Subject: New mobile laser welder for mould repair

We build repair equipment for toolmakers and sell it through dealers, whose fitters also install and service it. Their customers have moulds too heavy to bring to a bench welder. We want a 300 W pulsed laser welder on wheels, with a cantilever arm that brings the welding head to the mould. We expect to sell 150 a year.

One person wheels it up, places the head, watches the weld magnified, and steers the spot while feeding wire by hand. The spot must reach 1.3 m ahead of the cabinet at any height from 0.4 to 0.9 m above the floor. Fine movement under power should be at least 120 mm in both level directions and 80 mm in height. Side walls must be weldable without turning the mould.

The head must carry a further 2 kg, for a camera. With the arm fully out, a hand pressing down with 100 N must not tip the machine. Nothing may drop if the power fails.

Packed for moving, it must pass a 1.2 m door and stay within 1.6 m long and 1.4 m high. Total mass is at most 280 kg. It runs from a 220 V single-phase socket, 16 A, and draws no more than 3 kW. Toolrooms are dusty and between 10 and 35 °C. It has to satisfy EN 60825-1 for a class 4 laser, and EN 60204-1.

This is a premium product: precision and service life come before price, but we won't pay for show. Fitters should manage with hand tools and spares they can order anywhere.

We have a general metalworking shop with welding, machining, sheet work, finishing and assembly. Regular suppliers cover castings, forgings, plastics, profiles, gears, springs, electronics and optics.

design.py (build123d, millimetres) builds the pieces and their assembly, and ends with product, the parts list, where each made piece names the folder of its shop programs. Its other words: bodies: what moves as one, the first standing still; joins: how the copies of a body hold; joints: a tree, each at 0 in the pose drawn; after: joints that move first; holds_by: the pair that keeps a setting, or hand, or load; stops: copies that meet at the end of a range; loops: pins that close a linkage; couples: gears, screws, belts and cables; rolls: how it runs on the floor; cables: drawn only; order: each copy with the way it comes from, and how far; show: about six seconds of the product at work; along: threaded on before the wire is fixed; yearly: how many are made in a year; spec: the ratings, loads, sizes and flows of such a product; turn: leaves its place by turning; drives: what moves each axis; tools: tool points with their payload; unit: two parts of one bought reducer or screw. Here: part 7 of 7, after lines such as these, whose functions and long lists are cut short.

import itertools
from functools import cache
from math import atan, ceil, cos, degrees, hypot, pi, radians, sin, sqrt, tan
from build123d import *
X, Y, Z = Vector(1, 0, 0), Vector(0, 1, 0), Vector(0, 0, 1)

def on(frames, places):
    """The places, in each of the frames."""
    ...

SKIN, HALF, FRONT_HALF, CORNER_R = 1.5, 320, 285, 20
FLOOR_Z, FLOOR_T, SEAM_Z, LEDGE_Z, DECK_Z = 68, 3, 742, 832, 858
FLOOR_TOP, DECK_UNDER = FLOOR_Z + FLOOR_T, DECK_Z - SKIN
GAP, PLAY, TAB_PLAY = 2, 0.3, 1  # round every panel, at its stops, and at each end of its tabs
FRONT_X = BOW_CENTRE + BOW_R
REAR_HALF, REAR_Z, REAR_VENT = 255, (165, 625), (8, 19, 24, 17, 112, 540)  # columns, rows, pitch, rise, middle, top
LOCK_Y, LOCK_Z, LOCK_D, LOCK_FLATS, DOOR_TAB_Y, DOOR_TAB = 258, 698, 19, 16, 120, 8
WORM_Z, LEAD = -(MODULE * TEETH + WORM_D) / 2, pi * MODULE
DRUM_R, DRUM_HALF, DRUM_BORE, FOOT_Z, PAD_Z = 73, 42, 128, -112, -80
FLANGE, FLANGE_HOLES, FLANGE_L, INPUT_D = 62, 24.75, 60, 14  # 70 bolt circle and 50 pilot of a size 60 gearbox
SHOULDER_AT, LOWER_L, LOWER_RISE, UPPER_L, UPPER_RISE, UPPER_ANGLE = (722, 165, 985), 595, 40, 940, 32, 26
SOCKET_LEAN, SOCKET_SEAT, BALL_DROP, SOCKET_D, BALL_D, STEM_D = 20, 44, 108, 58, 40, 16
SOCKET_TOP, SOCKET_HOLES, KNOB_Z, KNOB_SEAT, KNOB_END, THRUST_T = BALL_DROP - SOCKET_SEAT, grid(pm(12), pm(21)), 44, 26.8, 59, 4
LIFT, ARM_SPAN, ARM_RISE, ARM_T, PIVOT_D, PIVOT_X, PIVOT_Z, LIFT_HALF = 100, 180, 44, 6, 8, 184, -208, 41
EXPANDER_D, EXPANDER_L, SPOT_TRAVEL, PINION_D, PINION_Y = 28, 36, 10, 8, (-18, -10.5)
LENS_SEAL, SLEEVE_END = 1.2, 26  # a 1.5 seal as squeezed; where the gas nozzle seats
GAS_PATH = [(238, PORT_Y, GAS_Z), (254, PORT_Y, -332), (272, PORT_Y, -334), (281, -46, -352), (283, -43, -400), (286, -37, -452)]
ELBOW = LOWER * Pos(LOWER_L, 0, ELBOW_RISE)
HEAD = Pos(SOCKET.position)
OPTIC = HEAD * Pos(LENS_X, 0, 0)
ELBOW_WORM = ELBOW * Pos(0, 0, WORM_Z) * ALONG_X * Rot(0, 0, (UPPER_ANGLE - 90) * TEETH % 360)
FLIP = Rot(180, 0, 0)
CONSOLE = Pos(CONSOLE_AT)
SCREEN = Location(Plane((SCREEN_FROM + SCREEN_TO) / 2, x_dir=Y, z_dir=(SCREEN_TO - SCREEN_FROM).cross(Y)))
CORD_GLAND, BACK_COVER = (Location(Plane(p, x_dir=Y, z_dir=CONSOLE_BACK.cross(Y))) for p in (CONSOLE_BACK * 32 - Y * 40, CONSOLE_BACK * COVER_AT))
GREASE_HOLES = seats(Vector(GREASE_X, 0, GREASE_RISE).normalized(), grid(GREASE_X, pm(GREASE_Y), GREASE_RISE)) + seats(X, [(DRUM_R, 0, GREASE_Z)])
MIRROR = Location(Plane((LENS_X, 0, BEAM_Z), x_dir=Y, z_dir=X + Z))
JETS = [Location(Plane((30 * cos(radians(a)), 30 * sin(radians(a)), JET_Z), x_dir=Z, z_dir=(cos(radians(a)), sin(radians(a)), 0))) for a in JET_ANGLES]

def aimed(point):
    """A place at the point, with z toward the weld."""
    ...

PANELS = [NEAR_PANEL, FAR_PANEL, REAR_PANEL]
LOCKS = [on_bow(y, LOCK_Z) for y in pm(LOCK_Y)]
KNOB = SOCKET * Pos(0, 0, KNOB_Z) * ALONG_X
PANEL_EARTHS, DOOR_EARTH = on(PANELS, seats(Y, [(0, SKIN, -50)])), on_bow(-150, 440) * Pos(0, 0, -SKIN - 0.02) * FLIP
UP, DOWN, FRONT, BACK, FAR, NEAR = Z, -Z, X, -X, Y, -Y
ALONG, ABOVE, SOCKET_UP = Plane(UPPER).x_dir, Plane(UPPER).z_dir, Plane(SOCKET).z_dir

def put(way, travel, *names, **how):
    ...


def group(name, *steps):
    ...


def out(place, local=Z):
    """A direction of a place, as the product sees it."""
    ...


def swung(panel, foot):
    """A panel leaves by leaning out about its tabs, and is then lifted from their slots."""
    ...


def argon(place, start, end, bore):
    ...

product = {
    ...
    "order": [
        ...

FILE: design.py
        put(FAR, 600, "Chiller base-1", "Condenser-1", "Chiller fan-1..2", "Compressor-1", "Tank-1", "Pump-1", "Water filter-1"), put(UP, 18, "Chiller screw-1..4"),
        put(BACK, 160, "Exhaust duct-1"), put(BACK, 130, "Duct screw-1..8"),
        put(FAR, 620, "Shelf-1"), put(DOWN, 5, "Shelf nut-1..4"), put(FAR, 600, "Laser source-1"),
        put(UP, 12, "Laser screw-1", "Laser screw-3", path=[UP * 12, NEAR * 150]), put(UP, 12, "Laser screw-2", "Laser screw-4", path=[UP * 12, FAR * 150]),
        put(UP, 18, "Shelf screw-1", "Shelf screw-3", path=[UP * 18, NEAR * 150]), put(UP, 18, "Shelf screw-2", "Shelf screw-4", path=[UP * 18, FAR * 150]),
        group("gear plate",
            put(FRONT, 20, "Gear plate-1"), put(BACK, 5, "Gear plate nut-1..15"), put(BACK, 15, "Pillar-1..6"), put(FRONT, 20, "Gear plate grommet-1..2")),
        put(FRONT, 230, "@gear plate"), put(FRONT, 14, "Gear plate screw-1..4"), put(FRONT, 220, "Servo drive-1..2"), put(FRONT, 220, "Stepper driver-1..3"),
        put(FRONT, 220, "Power supply-1"), put(FRONT, 10, "Drive screw-1..12"), put(FRONT, 20, "DIN rail-1"), put(FRONT, 8, "DIN rail screw-1..2"),
        put(FRONT, 20, "Breaker-1"), put(FRONT, 20, "Contactor-1..2"), put(FRONT, 20, "Safety relay-1"), put(FRONT, 20, "Mains filter-1"), put(FRONT, 20, "Terminal block-1"),
        put(FRONT, 20, "Fuse terminals-1"), put(FRONT, 20, "Earth lug-1"), put(FRONT, 20, "Earth lock washer-1"), put(FRONT, 10, "Earth screw-1"),
        put(FRONT, 20, "Control board-1"), put(FRONT, 8, "Board screw-1..6"), put(UP, 10, "Hub key-1..2"), put(NEAR, 80, "Lower plate-1"), put(FAR, 80, "Lower plate-2"),
        put(NEAR, 70, "Hub-1"), put(FAR, 70, "Hub-2"), put(NEAR, 18, "Hub screw-1..8"), put(FAR, 18, "Hub screw-9..16"), put(NEAR, 15, "Joint switch-1"),
        put(FAR, 15, "Joint switch-2"), put(NEAR, 30, "Joint switch nut-1"), put(FAR, 30, "Joint switch nut-2"), put(NEAR, 50, "Cable tie-1..2"),
        put(FAR, 50, "Cable tie-3..4"), put(FRONT, 110, "Web-1"), put(NEAR, 27, "Web screw-1..2"), put(FAR, 27, "Web screw-3..4"),
        group("elbow drive",
            put(FRONT, 200, "Worm housing-2"),
            group("elbow shaft",
                put(FAR, 240, "Output shaft-2"), put(ALONG, 20, "Wheel key-2"), put(FAR, 140, "Worm wheel-2")),
            put(NEAR, 200, "@elbow shaft"), put(FAR, 100, "Main cone-3", "Main cup-4"), put(NEAR, 100, "Main cone-4", "Main cup-3"), put(NEAR, 100, "Cover shim-3"),
            put(FAR, 100, "Cover shim-4"), put(NEAR, 100, "Bearing cover-3"), put(FAR, 100, "Bearing cover-4"), put(NEAR, 18, "Cover screw-17..24"),
            put(FAR, 18, "Cover screw-25..32"), put(NEAR, 75, "Main seal-3"), put(FAR, 75, "Main seal-4"), put(NEAR, 10, "Trip pin-3"), put(FAR, 10, "Trip pin-4"),
            put(DOWN, 160, "Worm-2", lead=LEAD, at=ELBOW_WORM.position), put(DOWN, 60, "Worm cone-3", "Worm cup-3"), put(UP, 60, "Worm cone-4", "Worm cup-4"),
            put(UP, 20, "Worm shim-2"), put(UP, 30, "End cover-2"), put(UP, 18, "End cover screw-5..8"),
            put(out(on(ELBOW_WORM, Pos(INPUT_D / 2 - 3, 0, -DRUM_R - 14.5))[0], X), 20, "Worm key-2"),
            group("elbow flange",
                put(DOWN, 80, "Motor flange-2"), put(UP, 20, "Worm seal-2")),
            put(DOWN, 60, "@elbow flange"), put(DOWN, 70, "Input sleeve-2"),
            put(DOWN, 50, "Gearbox-2", "Gearbox shaft-2", "Servo motor-2", "Servo brake-2", "Servo encoder-2"), put(DOWN, 82, "Gearbox screw-5..8"),
            put(out(ELBOW * GREASE_HOLES[0]), 10, "Grease plug-4..5"), put(UP, 10, "Grease plug-6")),
        put(FRONT, 200, "@elbow drive"), put(NEAR, 22, "Elbow pin-1..2"), put(FAR, 22, "Elbow pin-3..4"), put(NEAR, 27, "Elbow screw-1..3"),
        put(FAR, 27, "Elbow screw-4..6"), put(ALONG, 10, "Hub key-3..4"), put(FAR, 80, "Upper plate-1"), put(NEAR, 80, "Upper plate-2"), put(FAR, 70, "Hub-3"),
        put(NEAR, 70, "Hub-4"), put(FAR, 18, "Hub screw-17..24"), put(NEAR, 18, "Hub screw-25..32"), put(FAR, 15, "Joint switch-3"), put(NEAR, 15, "Joint switch-4"),
        put(FAR, 30, "Joint switch nut-3"), put(NEAR, 30, "Joint switch nut-4"), put(FAR, 50, "Cable tie-5..6"), put(NEAR, 50, "Cable tie-7..8"),
        put(ABOVE, 110, "Web-2..4"), put(FAR, 27, "Web screw-5..10"), put(NEAR, 27, "Web screw-11..16"), put(ALONG, 110, "Tip block-1"), put(FAR, 27, "Tip screw-1..2"),
        put(NEAR, 27, "Tip screw-3..4"),
        group("ball joint",
            put(SOCKET_UP, 90, "Ball socket-1"), put(SOCKET_UP, 130, "Ball stud-1", turn={"at": HEAD.position, "axis": Y, "angle": -UPPER_ANGLE - SOCKET_LEAN}),
            put(SOCKET_UP, 70, "Clamp piston-1"), put(SOCKET_UP, 50, "Disc spring-1"), put(SOCKET_UP, 50, "Clamp shoe-1"), put(SOCKET_UP, 40, "Clamp wedge-1"),
            put(out(KNOB * Pos(0, 0, KNOB_SEAT)), 20, "Knob bearing-1"), put(out(KNOB), 60, "Clamp knob-1"), put(out(KNOB, -Z), 10, "Knob washer-1"),
            put(out(KNOB, -Z), 14, "Knob screw-1"), put(SOCKET_UP, 20, "Clamp roof-1")),
        put(-SOCKET_UP, 40, "@ball joint"), put(SOCKET_UP, 27, "Socket screw-1..4"),
        group("y slide",
            put(DOWN, 60, "Slide base-1"), put(DOWN, 50, "Rail-1..2"), put(DOWN, 12, "Rail screw-1..18"), put(FAR, 250, "Carriage-1..4"), put(DOWN, 40, "Slide table-1"),
            put(DOWN, 60, "Carriage screw-1..16"),
            group("y screw",
                put(DOWN, 70, "Motor block-1"), put(FAR, 20, "Fixed bearing outer ring-1", "Fixed bearing inner ring-1"),
                put(FAR, 20, "Fixed bearing outer ring-2", "Fixed bearing inner ring-2"), put(FAR, 20, "Retainer screw-1..2"), put(FAR, 45, "Ball screw-1"),
                put(NEAR, 45, "Screw lock nut-1"), put(NEAR, 35, "Coupling-1"), put(NEAR, 25, "Slide motor-1", "Slide motor shaft-1", "Slide brake-1", "Slide encoder-1"),
                put(FAR, 10, "Slide motor screw-1..4"), put(FAR, 26, "Slide switch-1"), put(FAR, 8, "Slide switch nut-1"), put(FAR, 14, "Rear stop-1")),
            put(NEAR, 360, "@y screw"), put(UP, 18, "Block screw-1..4"), put(FAR, 210, "Ball nut-1"), put(FAR, 18, "Ball nut screw-1..4"),
            put(FAR, 12, "Floating bearing outer ring-1", "Floating bearing inner ring-1"),
            group("y end",
                put(DOWN, 80, "Bearing end-1"), put(FAR, 14, "Lead bush-1"), put(FAR, 28, "Slide switch-3"), put(NEAR, 20, "Slide switch nut-3"), put(NEAR, 26, "Front stop-1")),
            put(FAR, 30, "@y end"), put(NEAR, 30, "Motor end-1"), put(NEAR, 30, "Axis socket-1", "Axis plug-1"), put(NEAR, 18, "End screw-1..2"), put(FAR, 18, "End screw-3..4"),
            put(DOWN, 25, "Slide cover-1"), put(DOWN, 10, "Slide cover screw-1..4"), put(BACK, 6, "Wall screw-1..5"), put(DOWN, 30, "Cross plate-1"), put(UP, 37, "Table screw-1..4"),
            put(UP, 40, "Stem flange-1"), put(UP, 18, "Stem flange screw-1..4")),
        put(DOWN, 60, "@y slide"), put(NEAR, 30, "Stem pin-1"),
        group("x slide",
            put(UP, 60, "Slide base-2"), put(UP, 50, "Rail-3..4"), put(UP, 12, "Rail screw-19..36"), put(FRONT, 250, "Carriage-5..8"), put(UP, 40, "Slide table-2"),
            put(UP, 60, "Carriage screw-17..32"),
            group("x screw",
                put(UP, 70, "Motor block-2"), put(FRONT, 20, "Fixed bearing outer ring-3", "Fixed bearing inner ring-3"),
                put(FRONT, 20, "Fixed bearing outer ring-4", "Fixed bearing inner ring-4"), put(FRONT, 20, "Retainer screw-3..4"), put(FRONT, 45, "Ball screw-2"),
                put(BACK, 45, "Screw lock nut-2"), put(BACK, 35, "Coupling-2"), put(BACK, 25, "Slide motor-2", "Slide motor shaft-2", "Slide brake-2", "Slide encoder-2"),
                put(FRONT, 10, "Slide motor screw-5..8"), put(FRONT, 26, "Slide switch-2"), put(FRONT, 8, "Slide switch nut-2"), put(FRONT, 14, "Rear stop-2")),
            put(BACK, 360, "@x screw"), put(DOWN, 18, "Block screw-5..8"), put(FRONT, 210, "Ball nut-2"), put(FRONT, 18, "Ball nut screw-5..8"),
            put(FRONT, 12, "Floating bearing outer ring-2", "Floating bearing inner ring-2"),
            group("x end",
                put(UP, 80, "Bearing end-2"), put(FRONT, 14, "Lead bush-2"), put(FRONT, 28, "Slide switch-4"), put(BACK, 20, "Slide switch nut-4"), put(BACK, 26, "Front stop-2")),
            put(FRONT, 30, "@x end"), put(BACK, 30, "Motor end-2"), put(BACK, 30, "Axis socket-2", "Axis plug-2"), put(BACK, 18, "End screw-5..6"), put(FRONT, 18, "End screw-7..8"),
            put(UP, 25, "Slide cover-2"), put(UP, 10, "Slide cover screw-5..8"), put(NEAR, 6, "Wall screw-6..10")),
        put(DOWN, 60, "@x slide"), put(DOWN, 37, "Table screw-5..8"), put(DOWN, 50, "Lift saddle-1"), put(DOWN, 14, "Saddle screw-1..8"),
        group("bench",
            put(UP, 70, "Beam housing-1"), put(FRONT, 50, "Turn clamp-1"), put(FRONT, 42, "Clamp mount screw-1..3"), put(FRONT, 20, "Turn stop-1..2"),
            put(FRONT, 40, "Quick dial-1"),
            group("optics",
                put(UP, 110, "Optical body-1"), put(BACK, 20, "Turning tube-1"), put(BACK, 18, "Tube screw-1..4"), put(UP, 16, "Turn pin-1"),
                group("mirror",
                    put(UP, 60, "Mirror holder-1"), put(out(HEAD * MIRROR, -Z), 20, "Dichroic mirror-1"), put(FRONT, 40, "Mirror plate-1"),
                    put(FRONT, 20, "Mirror lock nut-1..3"), put(FRONT, 50, "Mirror knob-1..3"), put(FRONT, 12, "Mirror spring-1"), put(FRONT, 22, "Mirror screw-1")),
                put(FRONT, 80, "@mirror"), put(FRONT, 14, "Mirror plate screw-1..4"), put(UP, 30, "View shutter-1"),
                put(UP, 25, "Microscope-1", "Eyepiece-1..2", "Dioptre ring-1..2"), put(FAR, 14, "Microscope screw-1"), put(NEAR, 14, "Microscope screw-2"),
                put(DOWN, 15, "Lens barrel-1"), put(DOWN, 25, "Focus lens-1"), put(DOWN, 30, "Lens spacer-1"), put(BACK, 12, "Spacer screw-1"),
                put(FRONT, 12, "Spacer screw-2"), put(BACK, 20, "Conduit elbow-1"), put(DOWN, 20, "Glass seal-1"),
                put(DOWN, 20, "Cover glass-1"), put(DOWN, 30, "Lens nose-1"), put(DOWN, 22, "Nose screw-1..3"), put(out(on(OPTIC, JETS)[0]), 30, "Jet elbow-1"),
                put(out(on(OPTIC, JETS)[1]), 30, "Jet elbow-2"), put(FRONT, 25, "Glare shield-1"), put(FAR, 30, "Shield screw-1"), put(NEAR, 30, "Shield screw-2")),
            put(FRONT, 60, "@optics"), put(BACK, 8, "Tube circlip-1"), put(FAR, 80, "Turn clamp screw-1"), put(BACK, 160, "Collimator-1", "Expander cell-1", "Fibre plug-1"),
            put(BACK, 14, "Collimator screw-1..4"), put(NEAR, 10, "Adjuster plate-1"), put(NEAR, 10, "Adjuster screw-1..2"),
            put(NEAR, 40, "Spot adjuster-1", "Spot pinion-1"), put(DOWN, 20, "Harness bracket-1"), put(DOWN, 20, "Sleeve clip-1..2"),
            put(DOWN, 18, "Bracket screw-1..4"), put(UP, 20, "Harness clip-1"), put(UP, 10, "Harness clip screw-1"), put(NEAR, 40, "Junction box-1"), put(UP, 30, "Cable bush-1"),
            put(BACK, 30, "Junction bush-1"), put(NEAR, 32, "Junction screw-1..3"), put(FRONT, 10, "Conduit ferrule-1..3"), put(FRONT, 16, "Gas hose-1", "Hose sleeve-1"),
            put(BACK, 12, "Argon branch-1", path=[BACK * 12, NEAR * 30]), put(NEAR, 32, "Branch screw-1..2"), put(NEAR, 30, "Head terminals-1"),
            put(NEAR, 32, "Terminal screw-1..2"), put(NEAR, 10, "Junction lid-1"), put(NEAR, 10, "Junction lid screw-1..4"),
            put(out(HEAD * aimed(GAS_PATH[-1]) * Pos(0, 0, SLEEVE_END)), 16, "Gas nozzle-1"), put(FAR, 12, "Gooseneck-1", "Lamp head-1"),
            group("lift",
                put(UP, 60, "Lift motor plate-1"), put(FRONT, 30, "Lift bush-1"), put(FRONT, 140, "Lift motor-1", "Lift screw-1", "Lift encoder-1"),
                put(BACK, 28, "Lift switch-1"), put(BACK, 10, "Lift switch nut-1"), put(BACK, 12, "Lift motor screw-1..4"),
                group("crosshead",
                    put(UP, 40, "Crosshead-1"), put(FRONT, 30, "Lift nut-1"), put(FRONT, 12, "Lift nut screw-1..4")),
                put(BACK, 60, "@crosshead"), put(BACK, 30, "Lift bearing outer ring-1", "Lift bearing inner ring-1"), put(BACK, 30, "Lift end-1"),
                put(BACK, 14, "Lead bush-3"), put(BACK, 30, "Axis socket-3", "Axis plug-3"), put(BACK, 15, "Lift thrust washer-1", "Lift thrust race-1"), put(BACK, 12, "Lift thrust nut-1"),
                put(BACK, 20, "Lift switch-2"), put(BACK, 15, "Lift switch nut-2"), put(DOWN, 60, "Lift base-1"), put(DOWN, 14, "Lift plate screw-1..4")),
            put(UP, 30, "@lift"), put(UP, 14, "Bench screw-1..6")),
        put(DOWN, 120, "@bench"), put(FAR, 20, "Slot roller-1", "Slot roller-3", "Pivot washer-1"), put(NEAR, 20, "Slot roller-2", "Slot roller-4", "Pivot washer-2"),
        group("far inner arm",
            put(FAR, 30, "Inner arm-2"), put(NEAR, 10, "Pivot bush-1"), put(NEAR, 16, "Slot pin-1")),
        group("near inner arm",
            put(NEAR, 30, "Inner arm-1"), put(FAR, 10, "Pivot bush-2"), put(FAR, 16, "Slot pin-2")),
        put(FAR, 30, "@far inner arm"), put(NEAR, 30, "@near inner arm"), put(FAR, 10, "Pivot spring-1"), put(NEAR, 10, "Pivot spring-2"),
        put(FAR, 16, "Lower pivot-1"), put(NEAR, 16, "Lower pivot-2"), put(FAR, 20, "Arm spacer-1..2"), put(NEAR, 20, "Arm spacer-3..4"),

        group("far outer arm",
            put(FAR, 30, "Outer arm-2"), put(NEAR, 10, "Pivot bush-3..5")),
        group("near outer arm",
            put(NEAR, 30, "Outer arm-1"), put(FAR, 10, "Pivot bush-6..8")),
        put(FAR, 30, "@far outer arm"), put(NEAR, 30, "@near outer arm"), put(FAR, 10, "Pivot spring-3..5"), put(NEAR, 10, "Pivot spring-6..8"),
        put(FAR, 24, "Upper pivot-1"), put(NEAR, 24, "Upper pivot-2"), put(FAR, 15, "Middle pivot-1"), put(NEAR, 15, "Middle pivot-2"),
        put(FAR, 41, "Crosshead pivot-1"), put(NEAR, 41, "Crosshead pivot-2"), put(NEAR, 70, "Near lower cover-1"), put(FAR, 70, "Far lower cover-1"),
        put(UP, 130, "Near nose-1"), put(UP, 130, "Far nose-1"), put(BACK, 12, "Dome screw-1..4"),
        group("front strip",
            put(FRONT, 20, "Lower front strip-1"), put(FRONT, 50, "Elbow buffer-1"), put(BACK, 20, "Buffer nut-2")),
        put(FRONT, 20, "@front strip"), put(BACK, 20, "Lower rear strip-1"), put(FRONT, 14, "Strip screw-1..14"), put(BACK, 14, "Strip screw-15..28"),
        put(NEAR, 70, "Near upper cover-1"), put(FAR, 70, "Far upper cover-1"), put(ALONG, 90, "Tip cheek-1..2"), put(ABOVE, 12, "Dome screw-5..8"),
        put(-ABOVE, 12, "Dome screw-9..12"), put(ABOVE, 20, "Upper top strip-1"),
        group("belly strip",
            put(ABOVE, 20, "Upper belly strip-1"), put(ABOVE, 5, "Outlet nut-1..4")),
        put(-ABOVE, 10, "@belly strip"),
        group("outlet",
            put(-ABOVE, 20, "Outlet plate-1"), put(-ABOVE, 12, "Large gland-1"), put(ABOVE, 10, "Large gland nut-1"), put(ABOVE, 12, "Small gland-1"),
            put(-ABOVE, 10, "Small gland nut-1")),
        put(-ABOVE, 30, "@outlet"), put(-ABOVE, 12, "Outlet screw-1..4"), put(ABOVE, 14, "Strip screw-29..54"), put(-ABOVE, 14, "Strip screw-55..80"), put(-ABOVE, 20, "Arm rest-1"),
        put(-ABOVE, 60, "Arm rest screw-1..2"), put(NEAR, 10, "Rest plate-1"), put(NEAR, 10, "Rest plate screw-1..4"), put(-ABOVE, 40, "Rest screw-2"),
        put(NEAR, 50, "Cable spool-1"), put(FAR, 50, "Cable drum-1"),
        put(NEAR, 30, "Cable guard-1"), put(FAR, 30, "Cable guard-2"), put(NEAR, 20, "Cap-1"), put(FAR, 20, "Cap-2"), put(NEAR, 27, "Cap screw-1..4"),
        put(FAR, 27, "Cap screw-5..8"), put(FAR, 50, "Cable drum-2"), put(NEAR, 50, "Cable spool-2"), put(FAR, 30, "Cable guard-3"), put(NEAR, 30, "Cable guard-4"),
        put(FAR, 20, "Cap-3"), put(NEAR, 20, "Cap-4"), put(FAR, 27, "Cap screw-9..12"), put(NEAR, 27, "Cap screw-13..16"),
        group("console",
            put(UP, 20, "Console base-1"), put(UP, 170, "Console shell-1"), put(out(BACK_COVER, -Z), 5, "Console nut-1..4"),
            put(NEAR, 20, "Console side-1"), put(FAR, 20, "Console side-2"),
            put(UP, 80, "Emergency stop-1"), put(UP, 80, "Key switch-1"), put(UP, 80, "Emission lamp-1"), put(UP, 80, "Sounder-1"), put(DOWN, 35, "Switch nut-1..4"), put(out(CONSOLE * CORD_GLAND), 12, "Cord gland-1"),
            put(out(CONSOLE * CORD_GLAND * Pos(0, 0, -SKIN) * FLIP), 10, "Cord gland nut-1", path=[out(CONSOLE * CORD_GLAND * Pos(0, 0, -SKIN) * FLIP) * 10, FRONT * 45, DOWN * 80]),
            put(out(CONSOLE * SCREEN), 50, "Touchscreen-1", "Screen glass-1"), put(out(BACK_COVER), 10, "Console cover-1"),
            put(out(BACK_COVER), 20, "Flush pull-1"), put(out(BACK_COVER), 8, "Console cover screw-1..4")),
        put(UP, 60, "@console"), put(DOWN, 370, "Console screw-1..4", path=[DOWN * 370, BACK * 200, NEAR * 350]), put(FAR, 20, "Lifting eye-1"),
        put(NEAR, 20, "Lifting eye-2"), put(DOWN, 20, "Lifting eye-3..4"),
        group("door",
            put(FRONT, 70, "Door-1"), put(out(DOOR_EARTH), 12, "Earth tab-8"), put(out(LOCKS[0]), 20, "Cam lock-1"), put(out(LOCKS[1]), 20, "Cam lock-2"),
            put(out(on(LOCKS, Pos(0, 0, -SKIN - 0.05) * FLIP)[0]), 15, "Lock nut-1"), put(out(on(LOCKS, Pos(0, 0, -SKIN - 0.05) * FLIP)[1]), 15, "Lock nut-2")),
        put(FRONT, 80, "@door", turn={"at": (FRONT_X, 0, FLOOR_TOP), "axis": Y, "angle": 3}, path=[UP * (DOOR_TAB + 1), FRONT * 80]),
        put(out(LOCKS[0], -Z), 40, "Lock cam-1", path=[out(LOCKS[0], -Z) * 40, UP * 20, NEAR * -60, BACK * 100, UP * 30, BACK * 117, DOWN * 280, NEAR * 200]),
        put(out(LOCKS[1], -Z), 40, "Lock cam-2", path=[out(LOCKS[1], -Z) * 40, UP * 20, FAR * -60, BACK * 100, UP * 30, BACK * 117, DOWN * 280, FAR * 200]),
        put(out(on(LOCKS, Pos(0, 0, -15) * FLIP)[0]), 40, "Cam screw-1", path=[out(on(LOCKS, Pos(0, 0, -15) * FLIP)[0]) * 40, UP * 20, NEAR * -60, BACK * 100, UP * 30, BACK * 117, DOWN * 280, NEAR * 200]),
        put(out(on(LOCKS, Pos(0, 0, -15) * FLIP)[1]), 40, "Cam screw-2", path=[out(on(LOCKS, Pos(0, 0, -15) * FLIP)[1]) * 40, UP * 20, FAR * -60, BACK * 100, UP * 30, BACK * 117, DOWN * 280, FAR * 200]),
        group("near panel",
            put(NEAR, 40, "Side panel-1"), put(FAR, 12, "Earth tab-9"), put(NEAR, 30, "Latch-1..2"), put(FAR, 8, "Latch bolt-1..2")),
        put(NEAR, 60, "@near panel", **swung(PANELS[0], FLOOR_TOP - SEAM_Z + GAP)),
        group("far panel",
            put(FAR, 40, "Side panel-2"), put(NEAR, 12, "Earth tab-10"), put(FAR, 30, "Latch-3..4"), put(NEAR, 8, "Latch bolt-3..4")),
        put(FAR, 60, "@far panel", **swung(PANELS[1], FLOOR_TOP - SEAM_Z + GAP)),
        group("rear panel",
            put(BACK, 40, "Rear panel-1"), put(FRONT, 12, "Earth tab-11"), put(BACK, 30, "Latch-5..6"), put(FRONT, 8, "Latch bolt-5..6")),
        put(BACK, 60, "@rear panel", **swung(PANELS[2], REAR_Z[0] - REAR_Z[1] + GAP)),
    ],
    "show": [
        {"move": {"shoulder": 35, "elbow": 15, "head.tilt": -50}, "seconds": 1.5},
        {"move": {"z lift": LIFT, "x slide": -100, "y slide": 60, "spot": SPOT_TRAVEL}, "seconds": 0.8},
        {"light": True, "move": {"x slide": -20, "y slide": -60}, "seconds": 1.2},
        {"light": False, "move": {"z lift": 0, "optical turn": 60}, "seconds": 0.7},
        {"move": {"head.turn": -90, "optical turn": 0, "x slide": 0, "y slide": 0}, "seconds": 0.7},
        {"move": {"shoulder": -84, "elbow": 107, "head.tilt": -23}, "seconds": 1.8},
    ],
    "spec": {"grams": 250000, "volts": 220, "watts": 3000,
             "flows": [argon(HEAD * aimed(GAS_PATH[-1]) * Pos(0, 0, SLEEVE_END), -11, 31, 4), *[argon(OPTIC * jet, -7, -16, 2) for jet in JETS]]},
}
